We supply transport equipment to firms that build engine assembly lines for car plants. They need an automatic guided cart set: a driverless vehicle and a trolley that bring engines and gearboxes to the line. The vehicle must fetch, deliver and leave loaded trolleys without help, then go on to the next one. Fitters also push trolleys by hand.

The hall is indoors, with a level sealed floor. Magnetic guide tape, 50 mm wide, and floor tags are already laid.

A trolley holds two engines of 140 kg and two gearboxes of 75 kg. The rating allows for heavier types in the same proportion. Each engine rests in three holes, 15 mm in diameter and 32 mm deep. From the first hole, the others lie at (0, 325) and (236, 240) mm and 65 mm lower. The oil pan hangs 52 mm below those two. A gearbox stands on its flat underside, within 500 × 400 mm.

| Target | Value |
|---|---|
| Sets a year | 200 |
| Towed mass, trolley included | 1,000 kg |
| Payload | 760 kg |
| Pull that the coupling must bear | 660 N |
| Speed, loaded | at least 40 m/min |
| Supply | 24 V, to suit the plant's chargers |
| Running time | 8 h: 50% towing, 30% running empty, 20% standing |
| Length, coupled | at most 3.6 m |
| Width, running straight | at most 1.05 m |
| Load deck above floor | 500 to 650 mm |
| Mass, vehicle and empty trolley | at most 550 kg |
| Tightest bend | 2.5 m radius |
| Floor waves; tilt across the path | ±8 mm; 1.5° |
| Safety | ISO 3691-4; stops before reaching a person ahead |
| Cost to make a set | at most 9,000 US dollars |

# The design

## What the vehicle has to pull

Assuming 3% rolling resistance and a 210 kg vehicle, steady towing takes 0.03 × 1,210 × 9.81 = 356 N. The trolley may weigh 240 kg if 760 kg of payload is to stay within 1,000 kg. As drawn it weighs about 246 kg: tubes 97, deck 61, castors 32, trays 30 and the rest 26.

## Under the trolley, not ahead of it

| Choice | Taken | Rejected | Why it loses |
|---|---|---|---|
| Layout | vehicle under the trolley | tug ahead | about 1.97 + 3.02 = 5 m, against 3.6 m |
| | | drive in every trolley | standing trolleys tie up motors, scanner and batteries |
| Coupling | pin tows the trolley on its own castors | vehicle lifts the trolley | 9.8 kN to lift, against 0.29 kN to pull |
| Steering | two driven wheels on a swivel | one steered drive wheel | needs a steering motor |
| Energy | lead batteries | lithium | dearer, and the mass limit has room for 60 kg of lead |
| Nose | rolled sheet | moulded shell | 200 a year must pay for the tool |

The deck is 580 mm high and the vehicle's lid 330 mm. The body is 408 mm wide over its rubbing strips and runs between trolley rails 424 mm apart, with 8 mm free on each side. The rails guide the trolley sideways. The pin takes load only lengthwise, because its slot is 60 mm wide.

The vehicle's rigid rear castors stand in line with the trolley's rigid middle pair, so both turn about one line. The swivel is 755 mm ahead of it. A 2.5 m bend needs atan(755 / 2,500) = 17°; the swivel turns 90° each way.

## Grip on an uneven floor

Six wheels on a stiff frame would leave the drive wheels' load to chance, so four springs press the drive unit down. Each gives 3.4 N/mm × 60 mm = 205 N, or 820 N together. The parts below add an estimated 330 N, making 1,150 N. At a friction of 0.6 that grips 690 N.

The carriage moves 10 mm each way on four 25 mm posts, in sealed ball bushes so that the pull does not bind it. The drive unit also rocks 2° on two pins, which shares the load between the wheels.

The motors are 150 mm long without their release levers. End to end they would need 300 mm; the cheeks stand 136 mm apart. One motor therefore lies ahead of the axle and one behind, each with a chain from 14 to 21 teeth. With the 20:1 gearhead the ratio is 30:1.

The 20 mm axle is worst loaded at its outer bearing, when a wheel carrying 645 N at full spring load is also pushed sideways with all its grip: 645 × 50.5 + 387 × 75 = 61,600 N mm. That is 61,600 / 785 = 78 MPa.

| Motion | Needed | Available |
|---|---|---|
| Wheels | 356 N | 2 × 14 N m / 0.075 m = 373 N rated; at peak, up to the grip of 690 N |
| Swivel | wheel scrub | 187 N × 0.237 m = 44 N m from the wheels |
| Lifting gear | at most 955 N × 12.5 mm = 12 N m | 20 N m |
| Tow pin | at most 141 N × 25 mm = 3.5 N m | 12 N m |

The lift crank takes up 10 mm of droop and then raises the wheels 15 mm, so that the vehicle can be pushed. Both ends of its stroke are dead centres, where the motor rests unloaded.

## A pin that finds its slot

Springs raise the 25 mm pin by 50 mm and a crank presses it down, so a blocked pin waits without stalling the motor. Raised behind the trolley's ramp, it is pressed down, meets a stop and springs into a slot 26 mm long.

The tip stands 14 mm above the catch shoe, so small differences in height don't release it. At 660 N, with the load 35 mm above the bush, the pin sees 660 × 35 / 1,534 = 15 MPa. Four rubber buffers soften the knock of the 1 mm play.

A coded sensor reads a tag under the shoe. "Coupled" means pin up and tag read. Losing either on the way stops the vehicle.

## Seats for engines and gearboxes

Posts with 14 mm tips fit the engines' 15 mm holes. The lower seats are 100 mm above the deck, which leaves 48 mm under the oil pan. The foot of every post overlaps a cross tube, though the post itself stands beside it. Gearboxes sit in lined trays, with bosses formed round their outline. These leave about 440 × 280 mm, so an underside that fills the allowed 500 × 400 mm doesn't fit: the buyer must give the outline, and the bosses, with the tray's pegs under two of them, be set to it, before the forming tool is made.

The frame is 50 × 50 × 3 tube. The engines are 280 / 430 of the payload, and each side tube bears half of that on its front span. In the middle of the 1,210 mm it would give 2,427 × 1,210 / 4 / 8,000 = 92 MPa, against a yield of 235 MPa. Six sprung castors are rated at 300 kg each. Four of them alone would carry 250 kg each on average.

## Steel without moulds

| Pieces | Material | Process and what it asks |
|---|---|---|
| Vehicle frame | S235, mainly 4 and 8 mm | laser, brake, weld; threads tapped in the plate |
| Nose, lids | DC01, 2 mm | laser, roll; one 18 mm edge radius |
| Cheeks, carriage, bridge | S235, 8 to 12 mm | laser, then bore; second dowels sit in slots |
| Axles, spindle, cranks | C45 | turn; bearing seats on one axis |
| Guide posts | hardened shaft steel | bought ground, ends turned |
| Crank and pin blocks, guide sleeves | aluminium 6061-T6 | mill or turn |
| Trolley frame | S235 tube, 50 and 40 mm | saw, weld |
| Catch shoe | S355, 10 mm | laser, one bend |
| Tray liners | HDPE | vacuum form; 10° draft |

Motors, gearheads, bearings, castors, batteries and safety devices are bought.

## Cables through a turning joint

Motor and tape-sensor cables rise through the spindle's 36 mm bore and arch over to clamps on the carriage. With over 400 mm free, 90° of turn is about 220° per metre; the cable must allow 360°. Main power runs along the right wall; most signals and the leads of the two crank motors run along the left.

The tape sensor's corner sweeps a radius of 233 mm. The skirts are cut away beside the drive unit to let it pass.

## Building it and getting back in

Frame, nose and trolley are welded and coated first. The whole drive module hangs from one bridge plate, is built on the bench, then lowered in and held by eight screws. Electrics, batteries, nose, lids and panel follow.

The batteries lift straight out once their lid, strap and leads are off. A hinged flap reaches the main fuse. The panel's leads let it rise 150 mm.

## Against the brief

| Target | Verdict |
|---|---|
| 200 sets a year | suited: no moulds except a forming tool for the liners |
| 1,000 kg towed | to be tested: 373 N against 356 N at steady speed, but only while rolling resistance stays under 3.1% |
| 760 kg payload | missed by 6 kg within the 1,000 kg, with the trolley at about 246 kg: before release the deck needs openings under the trays, where 0.4 m² of its 3 mm sheet weighs 9 kg; side tubes met at 92 of 235 MPa; deck beside the posts, tray floors and the heaviest castor to be tested; no margin if the trolley exceeds 240 kg |
| 660 N at the coupling | pin met at 15 MPa, against a yield of about 300 MPa for C45; whole load path to be tested |
| 40 m/min | met on the straight at up to 373 N of pull: 100 rpm × 0.471 m = 47 m/min; missed in bends, where the safety relay holds it under 0.3 m/s, or 18 m/min: this stays open until the buyer has said whether that will do |
| 24 V, 8 h | to be tested: 8.1 A × 8 h = 65 Ah of 80 Ah usable if towing averages 14 A, but 356 N at full speed takes 356 × 0.785 / 0.75 / 24 = 15.5 A before motor losses. The 80 Ah allow 17.8 A, which losses of 8% reach with 1 A for the electronics, so towing must be slowed toward 40 m/min, at 13.2 A before losses, or larger batteries fitted |
| Length | met: 3.25 m over the handle |
| Width | met: 920 mm over the foot plates |
| Deck | met: 580 mm |
| Mass | met by estimate: 210 + 246 = 456 kg; to be weighed |
| 2.5 m bend | met: 17° of 90° |
| Floor | tilt met at 2°; waves missed at worst: a dip between two crests is 16 mm deep, against 10 mm of travel; a single 8 mm wave is within it. Before release the carriage needs at least 16 mm each way, with softer springs, and lift stroke and room under the bridge to suit, or the braked wheels can hang free |
| Safety | braking with all the grip takes 1,210 × 0.785² / 2 / 690 = 0.54 m, and each 0.1 s of response adds 0.08 m, in a 0.9 m field; to be tested and assessed |
| Cost | not costed: every piece must be priced before release; lead batteries, sheet nose, a single drive unit and bought drives serve it |
| Pushing by hand | not shown: a loaded trolley takes 0.03 × 1,000 × 9.81 = 294 N to keep rolling, and more to start; to be checked by ISO 11228-2, with two fitters or easier-running castors if it is too much for one |

The model doesn't have the changes still needed: its carriage still moves 10 mm each way, with the springs, lift stroke and room under the bridge unchanged, its deck has no openings under the trays, the bosses in its trays suit only the gearbox drawn, and it lacks the stations' floor guides.

The trade-offs are these:

- **Slopes:** a 5% slope adds 594 N, which makes 950 N and exceeds the grip. The set is for level floors.
- **Continuous towing:** at 15.5 A or more the batteries last at most 80 / 15.5 = 5.2 h.
- **Scanner:** it cannot see the tail swing, so the route must keep 0.5 m free there. Whether the hall has that room is still to be asked of the buyer.
- **Parking:** with 8 mm a side at the rails, a trolley pushed off the tape must be put back on it. The vehicle is to fetch it without help, so each station needs floor guides that bring the wheels into line as it is pushed in; their fit has to be tried out with a loaded trolley before release.
- **Swung castors:** their pedals reach about 155 mm from the swivel axis, beyond the straight-running width. The 0.5 m kept free must start outside them on both sides: 405 + 155 = 560 mm from the middle of the tape on the straight, and farther out in bends: at 2.5 m radius the handle's front corner, 1.76 m ahead of the rigid castors' line, passes about 760 mm outside the middle of the tape.
- **Front castors:** an estimated 110 N remains on them at peak pull on a level floor; to be tested. With the drive wheels 16 mm up, springs as stiff as these would take off all of it: 4 × 3.4 × 16 × 755 / 1,498 = 110 N, the front and rear castor wheels being 1,498 mm apart.

design.py (build123d, millimetres) builds the pieces and their assembly, and ends with product, the parts list, where each made piece names the folder of its shop programs. Its other words: bodies: what moves as one, the first standing still; joins: how the copies of a body hold; joints: a tree, each at 0 in the pose drawn; stops: copies that meet at the end of a range; loops: pins that close a linkage; couples: gears, screws, belts and cables; followers: pushed along until they touch; rolls: how it runs on the floor; springs: their two ends; cables: drawn only; order: each copy with the way it comes from, and how far; show: about six seconds of the product at work; along: threaded on before the wire is fixed; carries: the load of its use; yearly: how many are made in a year; spec: the ratings, loads, sizes and flows of such a product; drives: what moves each axis; tools: tool points with their payload. Part 1 of 5:

FILE: design.py
"""One-way tunnel towing AGV with its engine trolley. It runs toward -y; y = 0 is the seam between nose and body."""
import functools
import math

from build123d import *


def sin(degrees):
    return math.sin(math.radians(degrees))


def cos(degrees):
    return math.cos(math.radians(degrees))


def tan(degrees):
    return math.tan(math.radians(degrees))


def grid(across, along, x=0, y=0):
    return [(x + i * across / 2, y + k * along / 2) for i in (1, -1) for k in (-1, 1)]


def pairs(x, *ys):
    return [(side * x, y) for y in ys for side in (1, -1)]


def circle_of(diameter, count=4, start=45):
    return [(diameter / 2 * cos(start + 360 * k / count), diameter / 2 * sin(start + 360 * k / count)) for k in range(count)]


# Metric threads
PITCH = {3: 0.5, 4: 0.7, 5: 0.8, 6: 1, 8: 1.25, 10: 1.5}
TAP_DRILL = {3: 2.5, 4: 3.3, 5: 4.2, 6: 5, 8: 6.8, 10: 8.5}
CLEAR = {3: 3.4, 4: 4.5, 5: 5.5, 6: 6.6, 8: 9, 10: 11}
SUNK = {3: 6.72, 4: 8.96, 6: 13.44}  # ISO 10642 heads
CLINCH_HOLE = {4: 5.4, 6: 8.7}
LEAD_IN = 0.5
PRESSED = {4: 3.97, 5: 4.97, 6: 5.97, 12: 11.97}  # reamed holes that grip a dowel
DOWEL_SLOT = {4: (5, 4.04), 5: (6, 5.04), 6: (7, 6.04)}  # length and width of the milled slot for the second dowel of a pair
ROOMY = {4: 5, 6: 7}  # clearance over threads in a weldment

# Body
HALF, TOP, SKIRT_Z, BODY_L = 200, 330, 38, 1375
SKIN, PLATE, DECK_T, EDGE_R = 2, 4, 8, 18
INNER = HALF - PLATE
SIDE_TOP, SEAM = 286, 0.5
DRIVE_NOTCH = [(205, SKIRT_Z, 15), (252, 158, 20), (678, 158, 20), (725, SKIRT_Z, 15)]
TAIL_R = 25
STRIP_Z, STRIP_W, STRIP_T = 264, 38, 4
STRIP_YS = range(135, BODY_L, 200)
ANGLE, ANGLE_T, RAIL_TOP = 40, 6, 310  # top rails; they end ahead of the batteries, which lift straight out
SERVICE_Y, BATTERY_Y, REAR_Y, FLANGE = 117, 756, 1164, 50  # bulkheads
LID_SEAM, LID_SCREW_X, FLANGE_HOLES = 730, 140, (14, 38)
FLAP_W, FLAP_L = 320, 88
HINGE_X, HINGE_L, HINGE_LEAF, HINGE_Z = 128, 50, 20, TOP + 3
HINGE_HOLES = pairs(15, 13)
LANE_X, LANE_Z, LANE_PITCH, GROMMET_HOLE = 168, 225, 9, 44  # cable ways
# Column, row and diameter of each cable that an entry grips
POWER_WAYS = [(-0.8, -0.8, 8), (0.8, -0.8, 8), (-0.8, 0.8, 5), (0.8, 0.8, 5), (0, 0, 3)]
SIGNAL_WAYS = [(-1, -1, 4), (0, -1, 5), (1, -1, 3), (-1, 0, 5), (0, 0, 3), (1, 0, 5), (-1, 1, 3), (0, 1, 3), (1, 1, 3)]
BATTERY_WAYS = [(-0.8, 0, 5), (0.8, 0, 5), (0, -1, 3)]
BATTERY_WAY, BREATHER_AT, SOCKET_HOLE = (-110, 275), (-130, 88), 28.3
WALL_CLIP, LEAD_CLIP = (10, 12), (6, 9)  # cable clips: the eye, and how far it lies from the screw
CLIP_W, CLIP_WALL, CLIP_TAB, CLIP_THREAD = 10, 1.2, 2.5, 8
WALL_CLIP_YS, WALL_CLIP_Z = range(215, BATTERY_Y, 110), 252  # their screws end behind the rubbing strips
BRIDGE_CLIPS, BLOCK_CLIP, BASE_CLIP = [(0, 248), (100, 248), (131, 190)], (36, 17), (21, -31)
CABLE_TIE_X, CABLE_TIE = 110, (4.8, 1.2)
CHARGE_Z, REAR_WINDOW_Z = 215, 245  # charging socket in the tail plate, and the way of its leads
FRONT_DECK_Y, FRONT_DECK_Z, REAR_DECK_Z = -385, 108, 130
FLOOR_Z = FRONT_DECK_Z + DECK_T
RIB_X = 122
CASTOR_X, FRONT_CASTOR_Y, FRONT_TRAIL, FRONT_WHEEL_D = 130, -308, 30, 75
REAR_CASTOR_Y, REAR_WHEEL_D = 1220, 100  # in line with the trolley's rigid castors
CASTOR_BOLTS, CASTOR_PLATE_T = (50, 72), 6
CELL_X, CELL_Y, CELL_Z, CELL = 90, 965, 50, (171, 330, 214)  # 100 Ah batteries
CELL_STOP = (20, 200, DECK_T)
CELL_TOP = CELL_Z + CELL[2]
POLE_X, POLE_Y, POLE_H, POLE_THREAD, POLE_FUSE_H, HOLD_Y = 40, -135, 6, 10, 25, 70

# Nose
SLOPE_Y, SLOPE = -100, 13
FRONT_R, FRONT_CENTRE, FRONT_ARC, CORNER_R = 350, -152, 31, 30
CORNER_FLAT = (HALF - CORNER_R - (FRONT_R - CORNER_R) * sin(FRONT_ARC)) / cos(FRONT_ARC)
CORNER_Y = FRONT_CENTRE - (FRONT_R - CORNER_R) * cos(FRONT_ARC) + CORNER_FLAT * sin(FRONT_ARC)
CASTOR_NOTCH = [(-225, 30), (-252, 111, 8), (-364, 111, 8), (-391, 30)]
MASK_Z, MASK_R, SHELF_Z, BROW_Z, SLOT_Y = 80, 8, 148, 193, -403
WELL_X, WELL_Z, WELL_SILL = 50, 110, 116
GRILLE_Z, GRILLE_PITCH, GRILLE_H, GRILLE_ROWS = 91, 10, 5, 5
GRILLE_FROM, GRILLE_STEP, GRILLE_ARC = 15, 5.2, 4.4
SCANNER_Y, SCANNER_HOLES, SCANNER_LEAD_Z, LEAD_HOLE = -458, pairs(22, 0), 130, 20
LAMP_ANGLE, LAMP_R, LAMP_Z, LAMP_HOLES = 23, 322, 114, pairs(25, 0)
BUMPER_Z, BUMPER_H, BUMPER_ARC, RAIL_DEPTH, BUMPER_DEPTH = 59, 40, 33, 15, 45
BUMPER_SCREWS, BUMPER_LEAD = (-24, 0, 24), 16  # degrees round the front
BUMPER_ACCESS, LEAD_SLEEVE = 12, 22
NOSE_SCREWS = pairs(148, -145, -368)

# Control panel: x across, y up the slope from where it begins
PANEL = Location((0, SLOPE_Y, TOP), (SLOPE, 0, 0))
PANEL_W, PANEL_L, PANEL_Y = 352, 286, -158
PANEL_SCREWS = grid(336, 270, 0, PANEL_Y)
SCREEN_AT, SCREEN, SCREEN_CUT = (40, -115), (226, 163), (215, 152)
SCREEN_DEPTH, CLAMP_X, PAD_T, PAD_SQUEEZE = 30, SCREEN_CUT[0] / 2 + 5, 3, 0.6
BUTTON_HOLE = 22.3  # IEC 60947-5-1
SELECTOR_AT, START_AT, HALT_AT, RESET_AT, STOP_AT = [(-116 + 62 * k, -263) for k in range(5)]
METER_AT, KEY_AT, ISOLATOR_AT = (-114, -60), (-118, -107), (-118, -174)
BEZELS = [SELECTOR_AT, START_AT, HALT_AT, RESET_AT, KEY_AT]
WHIP_AT, PUCK_AT, BOW_HOLES = (-105, -328), (105, -328), pairs(48, -342)

# Drive unit
SWIVEL_Y, WHEEL_D, WHEEL_W, TRACK = 465, 150, 40, 237
AXLE_Z = WHEEL_D / 2
CHEEK_X, CHEEK_T, CHEEK_LOW, CHEEK_HIGH, CHEEK_END = 68, 12, 25, 135, -176
CHEEK_MID, CHEEK_OUT = CHEEK_X + CHEEK_T / 2, CHEEK_X + CHEEK_T
CHEEK_SCREWS, GUARD_SCREWS = (-55, 55), (-150, -100)
TOP_PLATE_T, BASE_T, GUARD_T = 10, 6, 2
CHAIN_PITCH, CHAIN_LINKS, MOTOR_TEETH, WHEEL_TEETH, CHAIN_X, TOOTH_W = 9.525, 44, 14, 21, 89, 5  # ISO 606 06B-1
MOTOR_OFFSET, MOTOR_SQUARE, MOTOR_PCD, MOTOR_SHAFT, MOTOR_SLOT, TENSION = 125.8, 90, 104, 15, 7, 4
MOTOR_THREAD = 18
TENSIONER_W, TENSIONER_T, TENSIONER_WAY, TENSIONER_LUG = 92, 3, 60, (-59, -8)
JACK_Y, JACK_Z, JACK_L = 16, 3, 20  # the jack screw passes over the tape sensor
PILOT_D, CARTRIDGE_PCD, CARTRIDGE_X = 56, 70, 18
AXLE_BEARING, BEARING_XS = (20, 47, 14), (25, 61)  # 6204
KEY_W, KEY_L, KEY_X, KEY_DEPTH = 6, 45, 110, 3.5  # DIN 6885 A
AXLE_X, END_THREAD = 19, 20
END_WASHER_D, END_WASHER_T, LOCK_WASHER_T = 32, 4, 2.5
TAPE_Y, TAPE_Z, TAPE_T = -198, 30, 3
TAPE_FOOT, TAPE_HOLES = pairs(25, -181), pairs(35, 62)

# Turned pieces: (diameter, length) in steps from z = 0, outside then bore
AXLE = [(26, 6), (20.01, 50), (19.98, 62.5)], []
CARTRIDGE = [(PILOT_D, 42), (84, 8), (PILOT_D - 0.04, 12)], [(47, 5), (49.5, 2), (47, 50), (41, 5)]
INNER_SPACER = [(26, 22)], [(20.2, 22)]
OUTER_SPACER = [(46.8, 22)], [(41, 22)]
SPROCKET_SPACER = [(26, 11.5)], [(20.2, 11.5)]
SPINDLE = [(88, 18.5), (57, 6), (50.01, 12), (47.6, 4), (50, 14), (45.08, 8)], [(36, 62.5)]
SWIVEL_HOUSING = [(112, 16.9)], [(74, 4), (80, 12.9)]  # the outer ring stands 0.1 proud, so that the screws clamp it
GUIDE_POST = [(25, 133), (13.97, 7)], []  # ends 4 past the lower ball bush at full droop
GUIDE_SLEEVE = [(39.96, 9), (64, 11), (44, 59), (41, 11)], [(30, 7), (35, 80), (36, 1.3), (35, 1.7)]
LIFT_POST = [(20, 74), (13.97, 7)], []
GUIDE_BUSH = [(25.07, 10), (29, 35)], [(20.12, 45)]
TIE_SLEEVE = [(20, 6), (14, 100)], [(9, 86), (8, 20)]
PILLAR = [(20, 70), (13.97, 7)], []
SPRING_SEAT = [(32, 4), (25.5, 16)], [(12.2, 20)]
CRANK = [(13.98, 36), (19.9, 1.7), (19, 1.3), (20.01, 20.6), (27, 4), (68, 30)], []
TOW_PIN = [(25, 144)], []

# Swivel, suspension and lift
SPINDLE_Z, SPINDLE_FLAT, GEAR_BORE, CABLE_WAY = 146.5, 42.5, 45, 45
ROCKER_Z, ROCK, ROCKER_PIN, ROCKER_BUSH, ROCKER_PLAY = 155.5, 2, (12, 35), (14, 20, 1), 0.1  # bush: outside, flange, its thickness
ROCKER_BLOCK, ROCKER_SCREW_X, ROCKER_DOWEL_X = (70, 16, 20), 19, 29
ROCKER_Y = SPINDLE_FLAT + ROCKER_PLAY + ROCKER_BUSH[2] + ROCKER_BLOCK[1] / 2
ROCKER_SCREWS, ROCKER_DOWELS = pairs(ROCKER_SCREW_X, -ROCKER_Y, ROCKER_Y), pairs(ROCKER_DOWEL_X, -ROCKER_Y, ROCKER_Y)
UNIT_TOP, DOWEL_DEPTH = CHEEK_HIGH + TOP_PLATE_T, 11
SWIVEL_BEARING, SWIVEL_BEARING_Z = (50, 80, 13), 171  # crossed rollers, CRBH 5013
SWIVEL_BEARING_TOP = SWIVEL_BEARING_Z + SWIVEL_BEARING[2]
SPINDLE_NUT, SPINDLE_PITCH = (50, 70, 14), 1.5  # KMFE 10; at 150 N m it clamps the inner ring with 17 kN, and the peak pull's 132 N m needs 10
HOUSING_Z, HOUSING_PCD, HOUSING_RECESS = 167, 96, 113
HOUSING_SCREWS, HOUSING_DOWELS = circle_of(HOUSING_PCD, 8, 22.5), circle_of(HOUSING_PCD, 2, 0)
CARRIAGE_Z, LIFT_PLATE_Z, SLIDER, SLIDER_T, SLIDER_NOTCH = 183, 273, (294, 184), 10, 62
POSTS, SLEEVE_SEAT, SLEEVE_WAY, SLEEVE_PCD = grid(230, 120), 40, 42, 53
SLEEVE_HOLES = circle_of(SLEEVE_PCD, 3, 30)
SLEEVE_SCREWS = [(x + u, y + v) for x, y in POSTS for u, v in SLEEVE_HOLES]
BALL_BUSH = (25, 35, 40)  # KH2540, two in each sleeve
LIFT_POSTS, BUSH_SEAT = pairs(58, 34), 25
TIES, TIE_WAY, TIE_FLATS, TRAVEL = [(80, -30), (-80, 30)], 15, 17, 10
STOP_R, STOP_PIN_D, STOP_PIN_L, BUFFER_D, BUFFER_L = 105, 12, 45, 28, 16
BUFFERS = pairs(STOP_R, -(STOP_PIN_D + BUFFER_D) / 2)
# 4 x 205 N: 1,150 N on the drive wheels; the front castors keep 290 N at rest and 110 N at peak pull
LOAD_SPRING = dict(wire=4, outer=53, active_coils=6.5, free_length=126, fitted_length=66)
SPRING_SHIM = (45, 55, 3)  # DIN 988; none to three under each spring set the wheel load, 41 N a layer
MODULE, GEAR_TEETH, PINION_TEETH, GEAR_Z, GEAR_W, BACKLASH = 1.5, 48, 30, 201, 8, 0.12
PINION_Y = -MODULE * (GEAR_TEETH + PINION_TEETH) / 2
PINION_HUB = (18, 9)
SENSOR_Z, SENSOR_FOOT = 228, [(50, PINION_Y - 10), (50, PINION_Y + 10)]
SENSOR_HOLE, SENSOR_DOWELS = 10.2, [(62, y) for _, y in reversed(SENSOR_FOOT)]
RELIEF_X, RELIEF_Y, RELIEF_Z, RELIEF_PITCH, RELIEF_HOLE, RELIEF_SLOT = 119, -7, 236, 19, 12, 8.5
RELIEF_FOOT = [(RELIEF_X + 18, y) for y in (-11, 11)]
ARCH_Z, ARCH_WINDOW = 288, (164, 38, 12, -12, RELIEF_Y)  # where the cables from the spindle turn over
BRIDGE_T, BRIDGE_X, BRIDGE_YS, SPIGOT_HOLE = 8, 174, (170, 330, 465, 580), 14
BRIDGE_TOP = RAIL_TOP + BRIDGE_T
LIFT_THROW, PIN_THROW = 12.5, 25
ROLLER_D, ROLLER_W, STUD_D, STUD_L, STUD_PLAIN = 19, 12, 8, 20, 10  # stud roller CF8
YOKE_Y, YOKE, YOKE_SLOT_Z, YOKE_SCREW_X = 36, (84, 12, 40), 253, 33
LIFT_BLOCK_Y, LIFT_CRANK_Z = SWIVEL_Y + 74, YOKE_SLOT_Z + LIFT_THROW
BLOCK_W, BLOCK_T, BLOCK_LOW, BLOCK_SCREW_X, BLOCK_DOWEL_X = 116, 27, 32, 35, 50
BLOCK_R, BLOCK_DOWEL_DEPTH = 3, 13
YOKE_SLOT, YOKE_THREAD = (ROLLER_D + 2 * LIFT_THROW + 3, ROLLER_D + 0.1), 12
WORM_HOLES, WORM_DEPTH, WORM_THREAD, WORM_BORE, WORM_CAN = grid(46, 46), 55, 12, 14, 52
CRANK_BEARING, BLOCK_LIP, BLOCK_LIP_D = (20, 47, 20.6), 3, 41  # 3204; the motor's pilot follows it into the same bore
CRANK_KEY, CRANK_KEY_Z = (25, 5, 3), 17  # DIN 6885 A: length, width, depth in the shaft
SWITCH_X, SWITCH_HOLE, SWITCH_THREAD = 51, 9, 8
CRANK_FACE, FLAG_Z, FLAG_R = 31, 7, 42  # heights from the block's face

# Tow pin
PIN_Y, PIN_BLOCK, PIN_BLOCK_TOP, PIN_SEAT, PIN_GUIDE_X = 205, (134, 50, 20), 240, 4, 48
PIN_BLOCK_FRONT, PIN_TIP, PIN_SEAT_D, PIN_GUIDE_HOLE = -20, 2, 25.1, 12.5
PIN_CRANK_BLOCK_Y, PIN_CRANK_Z = PIN_Y + 62, PIN_BLOCK_TOP + ROLLER_D / 2 - PIN_THROW
LINEAR_D, LINEAR_L, LINEAR_PCD = 35, 80, 51  # plain flanged bush 25 x 35 x 80
PIN_GUIDE_L = 120
PIN_SPRING = dict(wire=2, outer=30, active_coils=10, free_length=145, fitted_length=100)  # 2 x 33 N, and 2 x 71 N with the pin down
SPRING_POCKET_D, SPRING_POCKET = 31, 4
PIN_SENSOR, PIN_SENSOR_ZS, PIN_SENSOR_GAP = (18, 80), (238, 172), 2  # M18 x 1; one sees the pin block right up, the other right down
# M30 x 1.5; it reads the tag under the catch shoe, 10 to 24 above it, only while the slot stands over the pin
TROLLEY_SENSOR, TROLLEY_SENSOR_Y, TAG = (30, 45), 148, (30, 7)
WIPER_HOLE = 32

# Electrics
GEAR_PLATE_Z, GEAR_PLATE_T = 122, 3
GEAR_TOP = GEAR_PLATE_Z + GEAR_PLATE_T
GEAR_PLATE_SCREWS = pairs(106, -361, -122)
DIN_Y, DIN_H, DIN_L = -180, 7.5, 230  # EN 60715 rail, 35 x 7.5
DIN_SCREWS = pairs(104, DIN_Y)
MODULES = {"contactor": (-96, 36, 70), "second contactor": (-59.5, 36, 70), "terminals": (-16, 50, 45),
           "converter": (27, 35, 55), "radio": (56.5, 22.5, 65), "relay": (91, 45, 70)}  # x, width, height
DRIVERS, DRIVER_EAR = pairs(56, -62), 42
BOARD, BOARD_Y, BOARD_Z = (180, 130, 1.6), -300, GEAR_TOP + 10
BOARD_HOLES = [*grid(170, 120), (0, 60), (0, -60)]
SOCKETS = {"sounder": (80, 48), "pin motor": (80, 38), "angle": (80, 27), "crank up": (80, 15), "crank down": (80, 3), "tape": (80, -11), "unit down": (80, -25),
           "unit up": (80, -37), "lift motor": (80, -48), "screen": (-12, 46), "supply": (19, 46), "radio": (42, 46), "relay": (63, 46),
           "selector": (-72, -54), "start": (-54, -54), "right lamp": (-42, -54), "scanner": (-28, -54), "halt": (12, -54), "left lamp": (40, -54),
           "drivers": (-80, 38), "reader": (-80, 15), "key": (-80, -10)}
READER_Y, READER_HOLES, READER_WAY = -150, pairs(30, 0), (-LANE_X, -200)
FUSE_AT, SOUNDER_AT, SERVICE_EAR = (-70, 270), (70, 270), 36

# Trolley
TROLLEY_W, TROLLEY_L, TROLLEY_MID, TROLLEY_TOP, TROLLEY_R = 860, 3020, 1165, 580, 70
TUBE, SMALL_TUBE, TUBE_WALL, TUBE_R, TABLE_T = 50, 40, 3, 4, 3
FRAME_TOP = TROLLEY_TOP - TABLE_T
FRAME_Z, FRAME_LOW = FRAME_TOP - TUBE / 2, FRAME_TOP - TUBE
LEG_X, LEG_PITCH = (TROLLEY_W - TUBE) / 2, 1210
LEG_YS = [TROLLEY_MID + k * LEG_PITCH for k in (-1, 0, 1)]
CROSS_YS = [-28, 212, 703, 1027, 1380, 1985, 2358]  # the foot of each engine post lies over one
STRINGER_X, STRINGER_L = 220, 242
FOOT_Z, FOOT, FOOT_BOLTS, FOOT_WASHER = 220, (110, 166, 8), (76, 130), (10.5, 20, 2)
TRAIL, TROLLEY_WHEEL_D, TROLLEY_WHEEL_W = 55, 150, 45
GUIDE_X, GUIDE_Z = 232, 255
FLARE = LEG_X - TUBE / 2 - GUIDE_X
HANGER_Z, HANGER_L = 467, 290
HANGER_YS = (PIN_Y - HANGER_L / 2, PIN_Y + HANGER_L / 2)
# The ramp's mouth is 22 above the raised pin; the castors sink 3 more at the rated load, and 10 to their stops
SHOE_Z, SHOE_T, SHOE_FLAT, RAMP_L, RAMP = 356, 10, 76, 180, 15
CATCH_SLOT, CATCH_STOP = (60, 26), (80, 25, 8)  # 1 mm of play along the way
BOBBIN, BOBBINS = (50, 30), grid(64, 90)  # four rubber buffers in shear, 300 N/mm together
CATCH_Z, CATCH_W, CATCH_T = SHOE_Z + SHOE_T + BOBBIN[1], 120, 6
NAME_PLATE = (105, 40, 1)
HANDLE_X, HANDLE_D, HANDLE_WALL, HANDLE_R, HANDLE_LEAN = 350, 32, 3, 70, 24
HANDLE_FOOT, HANDLE_KNEE, HANDLE_TOP = 528, 595, 1040
ENGINE_YS, BLOCK_SEAT, SUMP_SEATS = (-70, 745), (-118, 0), [(-118, 325), (118, 240)]
POST_FOOT_D, POST_FOOT_T, POST_BOLT_X, POST_D, POST_SPIGOT, POST_TIP = 80, 15, 28, 30, 20, (14, 30)  # the long tips bind in a tilting engine
TALL_POST, SHORT_POST = 165, 100  # shoulders above the deck
TRAY_YS, TRAY, TRAY_R, TRAY_FLOOR = (1675, 2295), (710, 610, 88), 25, 66
LINER_T, LINER_RIM, LINER_DRAFT = 3, 25, 10
NEST = [(-282, -20), (199, -20), *[(x, y) for x in (-200, -20) for y in (-151, 168)]]  # bosses round the gearbox
NEST_R, NEST_H, PEGS, PEG = 19, 15, NEST[:2], (30, 10)  # two of them sit on pegs of the tray
POUCH_AT = (-365, 1255)

# Tubes of the trolley: size, length between the middles of the cuts, mitres
TUBES = {
    "side tube": (TUBE, TROLLEY_L - 2 * TROLLEY_R, 0, 0),
    "end tube": (TUBE, TROLLEY_W - 2 * TROLLEY_R, 0, 0),
    "cross tube": (TUBE, TROLLEY_W - 2 * TUBE, 0, 0),
    "stringer": (TUBE, STRINGER_L, 0, 0),
    "leg": (TUBE, FRAME_LOW - FOOT_Z - FOOT[2], 0, 0),
    "hanger stub": (TUBE, FRAME_LOW - HANGER_Z - TUBE / 2, 0, 0),
    "hanger side": (TUBE, HANGER_L, -45, 45),
    "hanger beam": (TUBE, 2 * LEG_X, -45, 45),
    "guide rail": (SMALL_TUBE, 2 * (LEG_PITCH - FLARE), 22.5, -22.5),
    "guide flare": (SMALL_TUBE, FLARE / cos(45), 22.5, -45),
    "guide tie": (SMALL_TUBE, FLARE - SMALL_TUBE / 2, 0, 0),
    "front stay": (SMALL_TUBE, HANGER_Z - TUBE / 2 - GUIDE_Z - SMALL_TUBE / 2, 0, 0),
    "rear stay": (SMALL_TUBE, FRAME_LOW - GUIDE_Z - SMALL_TUBE / 2, 0, 0),
}

CUT = Mode.SUBTRACT
UP, DOWN, LEFT, RIGHT, AHEAD, BACK = (0, 0, 1), (0, 0, -1), (1, 0, 0), (-1, 0, 0), (0, -1, 0), (0, 1, 0)


# ---- Features

def level(z):
    return Plane.XY.offset(z)


def facing(point, way):
    return Plane(point, z_dir=way)


def outline(plane, corners):
    """A sketch through corners (u, v), or (u, v, radius) where rounded."""
    with BuildSketch(plane) as sketch:
        Polygon(*[corner[:2] for corner in corners], align=None)
        for u, v, *radius in corners:
            if any(radius):
                fillet(sketch.vertices().sort_by_distance((u, v, 0))[0], radius[0])
    return sketch.sketch


def oblong(wide, long, radius=0, u=0, v=0):
    return [(u + i * wide / 2, v + k * long / 2, radius) for i, k in ((-1, -1), (1, -1), (1, 1), (-1, 1))]


def both_sides(corners):
    return corners + [(-u, *rest) for u, *rest in reversed(corners)]


def folded(path, thick, radius):
    """The section of a sheet that lies on the left of path, bent to an inside radius."""
    ways = [(Vector(b) - Vector(a)).normalized() for a, b in zip(path, path[1:])]
    near, far = [], []
    for point, before, after in zip(path, ways[:1] + ways, ways + ways[-1:]):
        turn, mean = before.cross(after).Z, (before + after) / (1 + before.dot(after))
        near.append((*point, 0 if abs(turn) < 1e-9 else radius + thick * (turn > 0)))
        far.append((point[0] - thick * mean.Y, point[1] + thick * mean.X, 0 if abs(turn) < 1e-9 else radius + thick * (turn < 0)))
    return near + far[::-1]


def prism(plane, corners, depth, mode=Mode.ADD):
    extrude(outline(plane, corners), depth, dir=plane.z_dir, mode=mode)


def block(xs, ys, zs, radius=0, mode=Mode.ADD):
    prism(level(min(zs)), oblong(abs(xs[1] - xs[0]), abs(ys[1] - ys[0]), radius, sum(xs) / 2, sum(ys) / 2), abs(zs[1] - zs[0]), mode)


def boss(plane, diameter, height, points=((0, 0),), mode=Mode.ADD):
    with Locations(plane), Locations(*points):
        Cylinder(diameter / 2, height, align=(Align.CENTER, Align.CENTER, Align.MIN), mode=mode)


def hexagon(plane, flats, height, mode=Mode.ADD):
    prism(plane, circle_of(flats / cos(30), 6, 0), height, mode)


def holes(plane, diameter, points=((0, 0),), depth=None):
    with Locations(plane), Locations(*points):
        Hole(diameter / 2, depth)


def tapped(plane, size, points, depth):
    """Blind threads, drilled three pitches deeper."""
    boss(plane.offset(-depth), size, depth, points, CUT)
    boss(plane.offset(-depth - 3 * PITCH[size]), TAP_DRILL[size], 3 * PITCH[size], points, CUT)


def countersunk(plane, size, points):
    with Locations(plane), Locations(*points):
        CounterSinkHole(CLEAR[size] / 2, SUNK[size] / 2, counter_sink_angle=90)


def slots(plane, length, width, points, depth, mode=CUT, turn=0):
    with BuildSketch(plane) as sketch, Locations(*points):
        SlotOverall(length, width, rotation=turn)
    extrude(sketch.sketch, depth, dir=plane.z_dir, mode=mode)


def dowel_seats(plane, diameter, points, depth, turn=0):
    """Of each pair of dowels the first has a reamed hole, and the second a slot that points at it."""
    holes(plane, diameter, points[::2])
    slots(plane, *DOWEL_SLOT[diameter], points[1::2], depth, turn=turn)


def spun(corners, plane=Plane.XY, mode=Mode.ADD):
    """A revolve of corners (radius, height) about the plane's normal."""
    revolve(outline(Plane(plane.origin, plane.x_dir, -plane.y_dir), corners), Axis(plane.origin, plane.z_dir), mode=mode)


def sector(centre, start, arc, corners, mode=Mode.ADD):
    """Corners (radius, z) swept about an upright through centre; angles count from straight ahead toward +x."""
    plane = Plane((*centre, 0), (sin(start), -cos(start), 0), (-cos(start), -sin(start), 0))
    revolve(outline(plane, corners), Axis((*centre, 0), UP), arc, mode=mode)


def stepped(steps, out=1):
    """The line (radius, z) of turned steps, outside (1) or in a bore (-1), with lead-ins at ends and shoulders but none at grooves."""
    line, z = [], 0
    for k, (diameter, length) in enumerate(steps):
        r = diameter / 2
        free = [not 0 <= n < len(steps) or (out * (diameter - steps[n][0]) > 3.5 and steps[n][1] > 2.5) for n in (k - 1, k + 1)]
        line += [(r - out * LEAD_IN, z), (r, z + LEAD_IN)] if free[0] else [(r, z)]
        z += length
        line += [(r, z - LEAD_IN), (r - out * LEAD_IN, z)] if free[1] else [(r, z)]
    return line


def turned(outside, bore):
    line = stepped(outside)
    spun(line + (stepped(bore, -1)[::-1] if bore else [(0, line[-1][1]), (0, 0)]))


def bent(points, radius, diameter, wall=0):
    """A rod or tube swept through points, with round bends."""
    points, edges = [Vector(p) for p in points], []
    start = points[0]
    for before, corner, after in zip(points, points[1:], points[2:]):
        a, b = (before - corner).normalized(), (after - corner).normalized()
        half = a.get_angle(b) / 2
        into, out = corner + a * (radius / tan(half)), corner + b * (radius / tan(half))
        edges += [Edge.make_line(start, into), Edge.make_three_point_arc(into, corner + (a + b).normalized() * (radius / sin(half) - radius), out)]
        start = out
    with BuildSketch(facing(points[0], points[1] - points[0])) as section:
        Circle(diameter / 2)
        if wall:
            Circle(diameter / 2 - wall, mode=CUT)
    sweep(section.sketch, Wire([*edges, Edge.make_line(start, points[-1])]))


def spur_teeth(teeth):
    """The sketch of an involute gear, 20 degrees, with a tooth on +x."""
    pitch = MODULE * teeth / 2
    base, root, tip = pitch * cos(20), pitch - 1.25 * MODULE, pitch + MODULE

    def involute(r):
        angle = math.acos(min(base / r, 1))
        return math.tan(angle) - angle

    def flank(r, tooth, side):
        angle = 2 * math.pi * tooth / teeth + side * ((math.pi * MODULE / 2 - BACKLASH) / (2 * pitch) + involute(pitch) - involute(r))
        return r * math.cos(angle), r * math.sin(angle)

    with BuildSketch() as sketch:
        with BuildLine():
            for k in range(teeth):
                for side in (-1, 1):
                    ThreePointArc(*[flank(r, k, side) for r in (max(base, root), pitch, tip)])
                    if base > root:
                        Line(flank(root, k, side), flank(base, k, side))
                Line(flank(tip, k, -1), flank(tip, k, 1))
                Line(flank(root, k, 1), flank(root, k + 1, -1))
        make_face()
    return sketch.sketch


# ---- Welded frame

def make_side_plate():
    with BuildPart() as plate:
        prism(Plane.YZ, [(0, SKIRT_Z), *DRIVE_NOTCH, (BODY_L, SKIRT_Z, TAIL_R), (BODY_L, SIDE_TOP), (0, SIDE_TOP)], PLATE)
        holes(Plane.YZ, 4, [(y, STRIP_Z) for y in STRIP_YS] + [(y, WALL_CLIP_Z) for y in WALL_CLIP_YS])
    return plate.part


def end_outline(bottom):
    return both_sides([(INNER, bottom), (INNER, SIDE_TOP + SEAM), (HALF - SKIN - 0.3, SIDE_TOP + SEAM), (HALF - SKIN - 0.3, TOP - SKIN, EDGE_R - SKIN)])


def make_front_plate():
    with BuildPart() as plate:
        prism(Plane.XZ, end_outline(FLOOR_Z), PLATE)
        holes(Plane.XZ, GROMMET_HOLE, pairs(LANE_X, LANE_Z))
        prism(Plane.XZ, oblong(200, 130, 20, 0, LANE_Z), PLATE, CUT)
    return plate.part


def make_tail_plate():
    with BuildPart() as plate:
        prism(Plane.XZ, end_outline(SKIRT_Z + TAIL_R), PLATE)
        slots(Plane.XZ, 80, 6, pairs(55, 250, 265, 280), PLATE)  # battery vents
        holes(Plane.XZ, SOCKET_HOLE, [(0, CHARGE_Z)])
    return plate.part


def bulkhead(bottom, notch=RAIL_TOP - ANGLE):
    """A web at y = 0 with a top flange ahead of it for the lids, notched for the top rails and the lids' edges."""
    prism(Plane.YZ.offset(-INNER), folded([(PLATE, bottom), (PLATE, TOP - SKIN), (-FLANGE, TOP - SKIN)], PLATE, PLATE), 2 * INNER)
    for side in (1, -1):
        block((side * (INNER - ANGLE - 0.3), side * HALF), (-FLANGE, PLATE), (notch, TOP), mode=CUT)


def make_service_bulkhead():
    with BuildPart() as plate:
        bulkhead(FRONT_DECK_Z)
        holes(level(TOP - SKIN), 4, pairs(LID_SCREW_X, -FLANGE_HOLES[0]), PLATE)
        holes(Plane.XZ, GROMMET_HOLE, pairs(LANE_X, LANE_Z))
        holes(Plane.XZ, 4, [(x + side * SERVICE_EAR, z) for x, z in (FUSE_AT, SOUNDER_AT) for side in (1, -1)])
        holes(Plane.XZ, PIN_SENSOR[0] + 0.3, [(0, z) for z in PIN_SENSOR_ZS])
    return plate.part


def make_battery_bulkhead():
    with BuildPart() as plate:
        bulkhead(CELL_Z - PLATE)
        holes(level(TOP - SKIN), 4, pairs(LID_SCREW_X, *[-y for y in FLANGE_HOLES]), PLATE)
        holes(Plane.XZ, GROMMET_HOLE, [BATTERY_WAY])
        holes(Plane.XZ, SOCKET_HOLE, [BREATHER_AT])
    return plate.part


def make_rear_bulkhead():
    with BuildPart() as plate:
        bulkhead(CELL_Z - PLATE, SIDE_TOP)
        holes(level(TOP - SKIN), 4, pairs(LID_SCREW_X, -FLANGE_HOLES[1]), PLATE)
        prism(Plane.XZ.offset(-PLATE), oblong(250, 110, 20, 0, REAR_WINDOW_Z), PLATE, CUT)
    return plate.part


def top_rail(side):
    with BuildPart() as rail:
        corners = [(0, 0), (ANGLE, 0), (ANGLE, -ANGLE_T), (ANGLE_T, -ANGLE_T), (ANGLE_T, -ANGLE), (0, -ANGLE)]
        prism(Plane.XZ.offset(-BATTERY_Y - PLATE), [(-side * x, z) for x, z in corners], BATTERY_Y)
        holes(Plane.XY, 6, [(side * (BRIDGE_X - INNER), y) for y in BRIDGE_YS])
    return rail.part


def make_left_top_rail():
    return top_rail(1)


def make_right_top_rail():
    return top_rail(-1)


def castor_bolts(y):
    return [point for side in (1, -1) for point in grid(*CASTOR_BOLTS, side * CASTOR_X, y)]


def make_front_deck():
    with BuildPart() as deck:
        prism(Plane.XY, both_sides([(INNER, FRONT_DECK_Y, 10), (INNER, SERVICE_Y)]), DECK_T)
        holes(Plane.XY, 8, castor_bolts(FRONT_CASTOR_Y))
        holes(Plane.XY, 6, NOSE_SCREWS)
        holes(Plane.XY, 4, GEAR_PLATE_SCREWS + [(x, READER_Y) for x, _ in READER_HOLES])
        holes(Plane.XY, GROMMET_HOLE, [READER_WAY])
    return deck.part


def make_rear_deck():
    with BuildPart() as deck:
        block((-INNER, INNER), (REAR_Y, BODY_L - PLATE), (0, DECK_T))
        holes(Plane.XY, 8, castor_bolts(REAR_CASTOR_Y))
    return deck.part


def make_deck_rib():
    with BuildPart() as rib:
        prism(Plane.YZ.offset(-PLATE / 2), [(-330, 0), (0, 0), (0, 80), (-60, 80, 20), (-330, 12)], PLATE)
    return rib.part


def make_battery_tray():
    reach = CELL[1] / 2 + 2 * PLATE + 1
    with BuildPart() as tray:
        prism(Plane.YZ.offset(-INNER), folded([(-reach, 26), (-reach, -PLATE), (reach, -PLATE), (reach, 26)], PLATE, PLATE), 2 * INNER)
        holes(Plane.XY, CLINCH_HOLE[6], [(0, -HOLD_Y), (0, HOLD_Y)])
        for side in (1, -1):
            prism(level(-PLATE), oblong(100, 250, 20, side * CELL_X), PLATE, CUT)
    return tray.part


def make_battery_stop():
    with BuildPart() as stop:
        prism(Plane.XY, oblong(*CELL_STOP[:2], 3), CELL_STOP[2])
    return stop.part


def make_battery_strap():
    with BuildPart() as strap:
        prism(Plane.XY, oblong(140, 2 * HOLD_Y + 50, 8), PLATE)
        holes(Plane.XY, CLEAR[6], [(0, -HOLD_Y), (0, HOLD_Y)])
    return strap.part


# ---- Lids and strips

def lid(start, end):
    low = SIDE_TOP + SEAM
    prism(Plane.XZ.offset(-end), folded([(HALF, low), (HALF, TOP), (-HALF, TOP), (-HALF, low)], SKIN, EDGE_R - SKIN), end - start)


FRONT_LID_SCREWS = pairs(LID_SCREW_X, SERVICE_Y - FLANGE_HOLES[0], BATTERY_Y - FLANGE_HOLES[1])
BATTERY_LID_SCREWS = pairs(LID_SCREW_X, BATTERY_Y - FLANGE_HOLES[0], REAR_Y + FLANGE_HOLES[1])
FLAP_SCREWS = [(side * HINGE_X + x, y) for side in (1, -1) for x, y in HINGE_HOLES]
CROWN_SCREWS = [(x, -y) for x, y in FLAP_SCREWS]


def make_front_lid():
    with BuildPart() as cover:
        lid(SEAM, LID_SEAM - SEAM)
        prism(level(TOP - SKIN), oblong(FLAP_W + 2, 2 * (FLAP_L + 1), 4), SKIN, CUT)
        holes(level(TOP), ROOMY[4], FRONT_LID_SCREWS)
        holes(level(TOP), WIPER_HOLE, [(0, PIN_Y)])
        holes(level(TOP), TROLLEY_SENSOR[0] + 4, [(0, TROLLEY_SENSOR_Y)])
    return cover.part


def make_battery_lid():
    with BuildPart() as cover:
        lid(LID_SEAM + SEAM, BODY_L)
        holes(level(TOP), ROOMY[4], BATTERY_LID_SCREWS)
    return cover.part


def make_service_flap():
    with BuildPart() as flap:
        block((-FLAP_W / 2, FLAP_W / 2), (SEAM, FLAP_L), (0, SKIN), 3)
        holes(Plane.XY, CLEAR[3], FLAP_SCREWS)
        slots(Plane.XY, 80, 26, [(0, FLAP_L - 40)], SKIN)  # finger grip and sound outlet
    return flap.part


def make_rubbing_strip():
    with BuildPart() as strip:
        prism(Plane.YZ, oblong(BODY_L - 2, STRIP_W, 2, BODY_L / 2), STRIP_T)
        countersunk(Plane.YZ.offset(STRIP_T), 4, [(y, 0) for y in STRIP_YS])
    return strip.part


# ---- Nose: sheets laid on one form, welded corner to corner

def nose_plan(z, back):
    """The inside of the nose seen from above, from the front to y = back."""
    radius = FRONT_R - SKIN
    x, y = radius * sin(FRONT_ARC), FRONT_CENTRE - radius * cos(FRONT_ARC)
    with BuildSketch(level(z)) as plan:
        with BuildLine():
            ThreePointArc((-x, y), (0, FRONT_CENTRE - radius), (x, y))
            for side in (1, -1):
                flat = Line((side * x, y), (side * (x + CORNER_FLAT * cos(FRONT_ARC)), y + CORNER_FLAT * sin(FRONT_ARC)))
                corner = TangentArc(flat @ 1, (side * (HALF - SKIN), CORNER_Y), tangent=flat % 1)
                Line(corner @ 1, (side * (HALF - SKIN), back))
            Line((HALF - SKIN, back), (SKIN - HALF, back))
        make_face()
    return plan.sketch


@functools.cache
def nose_faces():
    """The inner faces of the nose: its flat crown, slope, sides and front."""
    knee, tip = SLOPE_Y + SKIN * tan(SLOPE / 2), FRONT_CENTRE - FRONT_R - 20
    side_view = [(-SEAM, SKIRT_Z), (-SEAM, TOP - SKIN), (knee, TOP - SKIN), (tip, TOP - SKIN - (knee - tip) * tan(SLOPE)), (tip, SKIRT_Z)]
    with BuildPart() as form:
        extrude(outline(Plane.YZ, side_view), HALF - SKIN, both=True)
        fillet([edge for edge in form.edges() if abs(edge.center().X) > INNER and edge.center().Z > BROW_Z], EDGE_R - SKIN)
        extrude(nose_plan(0, 10), TOP, mode=Mode.INTERSECT)
    faces = form.faces()
    return {"crown": [f for f in faces if f.normal_at().Z > 0.1 and f.center().Y > SLOPE_Y],
            "slope": [f for f in faces if f.normal_at().Z > 0.1 and f.center().Y < SLOPE_Y],
            "sides": [f for f in faces if abs(f.normal_at().X) > 0.999],
            "front": [f for f in faces if abs(f.normal_at().Z) < 0.01 and f.center().Y < CORNER_Y]}


def nose_skin(*names):
    add(Solid.thicken(Shell([face for name in names for face in nose_faces()[name]]), SKIN))


def nose_band(low, high, radius=0, mode=Mode.INTERSECT):
    front = FRONT_CENTRE - FRONT_R - 10
    prism(Plane.YZ.offset(-HALF - 10), [(front, low), (SLOT_Y, low, radius), (SLOT_Y, high), (front, high)], 2 * HALF + 20, mode)


def radial(angle, radius, z):
    """A plane on the nose's front arc that looks outward, with x level."""
    return Plane((radius * sin(angle), FRONT_CENTRE - radius * cos(angle), z), (cos(angle), sin(angle), 0), (sin(angle), -cos(angle), 0))


def make_nose_crown():
    with BuildPart() as crown:
        nose_skin("crown")
        holes(level(TOP), CLEAR[3], CROWN_SCREWS)
    return crown.part


def make_nose_hood():
    face = Plane(PANEL)
    x, low, high = PANEL_W / 2 - 14, PANEL_Y - PANEL_L / 2 + 12, PANEL_Y + PANEL_L / 2 - 12
    with BuildPart() as hood:
        nose_skin("slope", "sides")
        prism(Plane.YZ.offset(-HALF - 1), CASTOR_NOTCH, 2 * HALF + 2, CUT)
        nose_band(MASK_Z, BROW_Z, MASK_R, CUT)
        prism(face.offset(-SKIN - 1), both_sides([(x, low, 12), (x, high, 12)]), SKIN + 2, CUT)
        holes(face, CLINCH_HOLE[4], PANEL_SCREWS, 5)
        holes(face, 8.4, [WHIP_AT, PUCK_AT], 5)
        holes(face, CLEAR[4], BOW_HOLES, 5)
    return hood.part


def make_nose_brow():
    with BuildPart() as brow:
        nose_skin("front")
        nose_band(BROW_Z, TOP)
    return brow.part


def make_lamp_mask():
    with BuildPart() as mask:
        nose_skin("front", "sides")
        nose_band(MASK_Z, SHELF_Z, MASK_R)
        prism(Plane.XZ.offset(-SLOT_Y), oblong(2 * WELL_X, 2 * (SHELF_Z - WELL_SILL), 2, 0, SHELF_Z), FRONT_R, CUT)
        for z in [GRILLE_Z + GRILLE_PITCH * row + GRILLE_H / 2 for row in range(GRILLE_ROWS)]:
            for side in (1, -1):
                for middle in [GRILLE_FROM + GRILLE_STEP * column + GRILLE_ARC / 2 for column in range(3)]:
                    sector((0, FRONT_CENTRE), side * middle - GRILLE_ARC / 2, GRILLE_ARC, oblong(10, GRILLE_H, 0, FRONT_R, z), CUT)
                sector((side * (HALF - CORNER_R), CORNER_Y), side * 60 - 25, 50, oblong(10, GRILLE_H, 0, CORNER_R, z), CUT)
    return mask.part


def make_nose_apron():
    with BuildPart() as apron:
        nose_skin("front")
        nose_band(0, MASK_Z)
        for angle in (*BUMPER_SCREWS, BUMPER_LEAD):
            holes(radial(angle, FRONT_R, BUMPER_Z), BUMPER_ACCESS, depth=5)
    return apron.part


def make_slot_roof():
    back = SLOT_Y + SKIN
    with BuildPart() as roof:
        prism(Plane.YZ.offset(-HALF), folded([(back, WELL_Z - SKIN), (back, BROW_Z + SKIN), (FRONT_CENTRE - FRONT_R, BROW_Z + SKIN)], SKIN, SKIN), 2 * HALF)
        extrude(nose_plan(0, 0), TOP, mode=Mode.INTERSECT)
        for side in (1, -1):
            block((side * (WELL_X + 6), side * HALF), (SLOT_Y, back), (0, SHELF_Z - SKIN), mode=CUT)
        holes(Plane.XZ, LEAD_HOLE, [(0, SCANNER_LEAD_Z)])
    return roof.part


def make_scanner_shelf():
    x, top, low = WELL_X + SKIN, SHELF_Z - SKIN, WELL_Z - SKIN
    square = FRONT_CENTRE - math.sqrt((FRONT_R - SKIN) ** 2 - (x + 3) ** 2)
    with BuildPart() as shelf:
        prism(Plane.XZ.offset(-SLOT_Y), folded([(-HALF, top), (-x, top), (-x, low), (x, low), (x, top), (HALF, top)], SKIN, SKIN), FRONT_R)
        extrude(nose_plan(0, 0), TOP, mode=Mode.INTERSECT)
        for side in (1, -1):
            block((side * (x - 5), side * (x + 3)), (square - 10, square), (0, TOP), mode=CUT)
        holes(Plane.XY, CLEAR[3], [(u, SCANNER_Y) for u, _ in SCANNER_HOLES], TOP)
    return shelf.part


def make_lamp_tab():
    with BuildPart() as tab:
        prism(level(-SKIN), both_sides([(35, -14, 4), (35, SHELF_Z - SKIN - LAMP_Z)]), SKIN)
        holes(Plane.XY, CLEAR[4], LAMP_HOLES)
        holes(Plane.XY, 12)
    return tab.part


def make_nose_lug():
    with BuildPart() as lug:
        reach = HALF - SKIN - NOSE_SCREWS[0][0]
        prism(Plane.XY, [(-12, -13, 5), (reach, -13), (reach, 13), (-12, 13, 5)], PLATE)
        holes(Plane.XY, ROOMY[6])
    return lug.part


def make_bumper_rail():
    middle = FRONT_R + RAIL_DEPTH / 2
    with BuildPart() as rail:
        sector((0, FRONT_CENTRE), -BUMPER_ARC, 2 * BUMPER_ARC, oblong(RAIL_DEPTH, BUMPER_H, 3, middle))
        sector((0, FRONT_CENTRE), -BUMPER_ARC - 1, 2 * BUMPER_ARC + 2, oblong(RAIL_DEPTH - 2 * SKIN, BUMPER_H - 2 * SKIN, 1, middle), CUT)
        for angle in (*BUMPER_SCREWS, BUMPER_LEAD):
            holes(radial(angle, middle, 0), CLEAR[6], depth=RAIL_DEPTH)
            holes(radial(angle, FRONT_R, 0), BUMPER_ACCESS, depth=2 * SKIN)
    return rail.part


def make_control_panel():
    with BuildPart() as panel:
        prism(Plane.XY, oblong(PANEL_W, PANEL_L, 3, 0, PANEL_Y), SKIN)
        prism(Plane.XY, oblong(*SCREEN_CUT, 1, *SCREEN_AT), SKIN, CUT)
        holes(Plane.XY, BUTTON_HOLE, [*BEZELS, STOP_AT, METER_AT, ISOLATOR_AT])
        holes(Plane.XY, CLEAR[4], PANEL_SCREWS)
    return panel.part

# ---- Drive unit. A cheek's x runs back from the axle, y up, z outward.

def make_cheek():
    low, high = CHEEK_LOW - AXLE_Z, CHEEK_HIGH - AXLE_Z
    top, bottom = Plane((0, high, CHEEK_T / 2), LEFT, BACK), Plane((0, low, CHEEK_T / 2), LEFT, AHEAD)
    with BuildPart() as cheek:
        prism(Plane.XY, [(CHEEK_END, low, 6), (70, low, 6), (70, high, 6), (CHEEK_END, high, 6)], CHEEK_T)
        holes(Plane.XY, PILOT_D)
        holes(Plane.XY, 6, circle_of(CARTRIDGE_PCD))
        slots(Plane.XY, 40.4 + TENSION, 40.4, [(-MOTOR_OFFSET, 0)], CHEEK_T)
        slots(Plane.XY, MOTOR_SLOT + TENSION, MOTOR_SLOT, [(x - MOTOR_OFFSET, y) for x, y in circle_of(MOTOR_PCD)], CHEEK_T)
        for edge in (top, bottom):
            tapped(edge, 6, [(x, 0) for x in CHEEK_SCREWS], 13)
        tapped(top, 4, [(x, 0) for x in GUARD_SCREWS], 8)
        holes(top, PRESSED[5], depth=DOWEL_DEPTH)
    return cheek.part


def make_tension_plate():
    """Covers the cheek's slots under the motor's screws; a jack screw in its lug bears on the cheek's end and takes the chain's pull."""
    (lug, low), half = TENSIONER_LUG, TENSIONER_W / 2
    with BuildPart() as plate:
        prism(Plane.XZ.offset(-half), folded([(lug, low), (lug, CHEEK_T), (half, CHEEK_T)], TENSIONER_T, TENSIONER_T), TENSIONER_W)
        slots(level(CHEEK_T), TENSIONER_WAY + TENSIONER_W, TENSIONER_WAY, [(half, 0)], TENSIONER_T)
        holes(Plane.XY, CLEAR[6], circle_of(MOTOR_PCD))
        holes(Plane.YZ, CLEAR[6], [(JACK_Y, JACK_Z)])
    return plate.part


def make_top_plate():
    with BuildPart() as plate:
        prism(Plane.XY, both_sides([(CHEEK_OUT + 4, -70, 6), (CHEEK_OUT + 4, 70, 6), (50, 70, 15), (16, STOP_R + 16, 10)]), TOP_PLATE_T)
        holes(Plane.XY, CABLE_WAY)
        holes(Plane.XY, CLEAR[6], pairs(CHEEK_MID, *CHEEK_SCREWS))
        holes(Plane.XY, CLEAR[8], ROCKER_SCREWS)
        holes(Plane.XY, 5, pairs(CHEEK_MID, 0))
        dowel_seats(Plane.XY, 5, ROCKER_DOWELS, TOP_PLATE_T)
        holes(Plane.XY, PRESSED[STOP_PIN_D], [(0, STOP_R)])
    return plate.part


def make_base_plate():
    with BuildPart() as plate:
        prism(Plane.XY, both_sides([(45, TAPE_Y, 6), (45, -70, 15), (CHEEK_OUT + 8, -70, 6), (CHEEK_OUT + 8, 70, 6)]), BASE_T)
        countersunk(Plane((0, 0, 0), LEFT, DOWN), 6, pairs(CHEEK_MID, *CHEEK_SCREWS))
        holes(Plane.XY, 4, [*TAPE_FOOT, BASE_CLIP])
    return plate.part


def make_tape_bracket():
    with BuildPart() as bracket:
        prism(Plane.YZ.offset(-45), folded([(TAPE_Y, TAPE_Z + 45), (TAPE_Y, CHEEK_LOW), (TAPE_Y + 25, CHEEK_LOW)], TAPE_T, 4), 90)
        holes(level(CHEEK_LOW), CLEAR[4], TAPE_FOOT, 5)
        holes(Plane.XZ.offset(-TAPE_Y), CLEAR[4], TAPE_HOLES, 5)
    return bracket.part


def make_chain_guard():
    high = CHEEK_HIGH - AXLE_Z + GUARD_T
    with BuildPart() as guard:
        prism(Plane.YZ.offset(-158), folded([(high, CHEEK_X - 2), (high, 112), (-35, 112)], GUARD_T, GUARD_T), 76)
        holes(Plane((0, high, CHEEK_MID), LEFT, BACK), CLEAR[4], [(x, 0) for x in GUARD_SCREWS], 5)
    return guard.part


def make_cartridge():
    with BuildPart() as cartridge:
        turned(*CARTRIDGE)
        holes(Plane.XY, CLEAR[6], circle_of(CARTRIDGE_PCD))
    return cartridge.part


def length_of(steps):
    return sum(length for _, length in steps[0])


def make_axle():
    with BuildPart() as axle:
        turned(*AXLE)
        slots(Plane((AXLE_BEARING[0] / 2 - KEY_DEPTH, 0, KEY_X - AXLE_X), UP, LEFT), KEY_L, KEY_W, [(0, 0)], KEY_W)
        tapped(level(length_of(AXLE)), 8, [(0, 0)], END_THREAD)
    return axle.part


def plain_turned(steps):
    with BuildPart() as piece:
        turned(*steps)
    return piece.part


def make_inner_spacer():
    return plain_turned(INNER_SPACER)


def make_outer_spacer():
    return plain_turned(OUTER_SPACER)


def make_sprocket_spacer():
    return plain_turned(SPROCKET_SPACER)


def ring(bore, outside, height):
    with BuildPart() as piece:
        boss(Plane.XY, outside, height)
        holes(Plane.XY, bore)
    return piece.part


def make_end_washer():
    return ring(CLEAR[8], END_WASHER_D, END_WASHER_T)


# ---- Swivel, suspension and lift

def make_spindle():
    """The drive unit rocks on two pins in its head, whose rim is the stop."""
    head, high = SPINDLE[0][0]
    with BuildPart() as spindle:
        turned(*SPINDLE)
        for side in (1, -1):
            block((-head / 2, head / 2), (side * SPINDLE_FLAT, side * head), (0, high), mode=CUT)
        holes(Plane.XZ, PRESSED[ROCKER_PIN[0]], [(0, ROCKER_Z - SPINDLE_Z)])
    return spindle.part


def make_rocker_block():
    with BuildPart() as piece:
        prism(Plane.XY, oblong(*ROCKER_BLOCK[:2], BLOCK_R), ROCKER_BLOCK[2])
        holes(Plane.XZ, ROCKER_BUSH[0], [(0, ROCKER_Z - UNIT_TOP)])
        holes(Plane.XY, 8, pairs(ROCKER_SCREW_X, 0))
        holes(Plane.XY, PRESSED[5], pairs(ROCKER_DOWEL_X, 0), DOWEL_DEPTH)
    return piece.part


def make_swivel_housing():
    top = level(length_of(SWIVEL_HOUSING))
    with BuildPart() as housing:
        turned(*SWIVEL_HOUSING)
        holes(top, 6, HOUSING_SCREWS)
        holes(top, PRESSED[5], HOUSING_DOWELS, DOWEL_DEPTH + 1)
    return housing.part


def make_swivel_gear():
    with BuildPart() as gear:
        extrude(spur_teeth(GEAR_TEETH), GEAR_W)
        spun([(0, 0), *stepped([(GEAR_BORE, GEAR_W)], -1), (0, GEAR_W)], mode=CUT)
    return gear.part


def make_sensor_pinion():
    with BuildPart() as pinion:
        extrude(spur_teeth(PINION_TEETH), GEAR_W)
        boss(level(GEAR_W), *PINION_HUB)
        holes(Plane.XY, 6)
        boss(facing((0, 0, GEAR_W + PINION_HUB[1] / 2), LEFT), 3, PINION_HUB[0], mode=CUT)
    return pinion.part


def make_sensor_bracket():
    foot = CARRIAGE_Z + SLIDER_T
    with BuildPart() as bracket:
        prism(Plane.XZ.offset(-PINION_Y - 15), folded([(-18, SENSOR_Z - SKIN), (32, SENSOR_Z - SKIN), (32, foot), (70, foot)], SKIN, SKIN), 32)
        holes(level(SENSOR_Z), SENSOR_HOLE, [(0, PINION_Y)])
        holes(level(foot), CLEAR[4], SENSOR_FOOT)
        dowel_seats(level(foot), 4, SENSOR_DOWELS, SKIN, turn=90)
    return bracket.part


def make_relief_bracket():
    """A lead drops in through its slot with both plugs on; its split grommet is then pushed into the hole."""
    foot, top, face = CARRIAGE_Z + SLIDER_T, RELIEF_Z + 11, Plane.YZ.offset(RELIEF_X)
    with BuildPart() as bracket:
        prism(Plane.XZ.offset(-RELIEF_PITCH), folded([(RELIEF_X, top), (RELIEF_X, foot), (RELIEF_X + 27, foot)], SKIN, SKIN), 2 * RELIEF_PITCH)
        holes(face, RELIEF_HOLE, pairs(RELIEF_PITCH / 2, RELIEF_Z))
        for mouth in pairs(RELIEF_PITCH / 2, top):
            prism(face, oblong(RELIEF_SLOT, 2 * (top - RELIEF_Z), 0, *mouth), SKIN, CUT)
        holes(level(foot), CLEAR[4], RELIEF_FOOT)
    return bracket.part


def slider_plate(*notch):
    x, y = SLIDER[0] / 2, SLIDER[1] / 2
    prism(Plane.XY, both_sides([(x, -y, 20), (x, y, 20), (SLIDER_NOTCH, y, 4), *[(*corner, 4) for corner in notch]]), SLIDER_T)
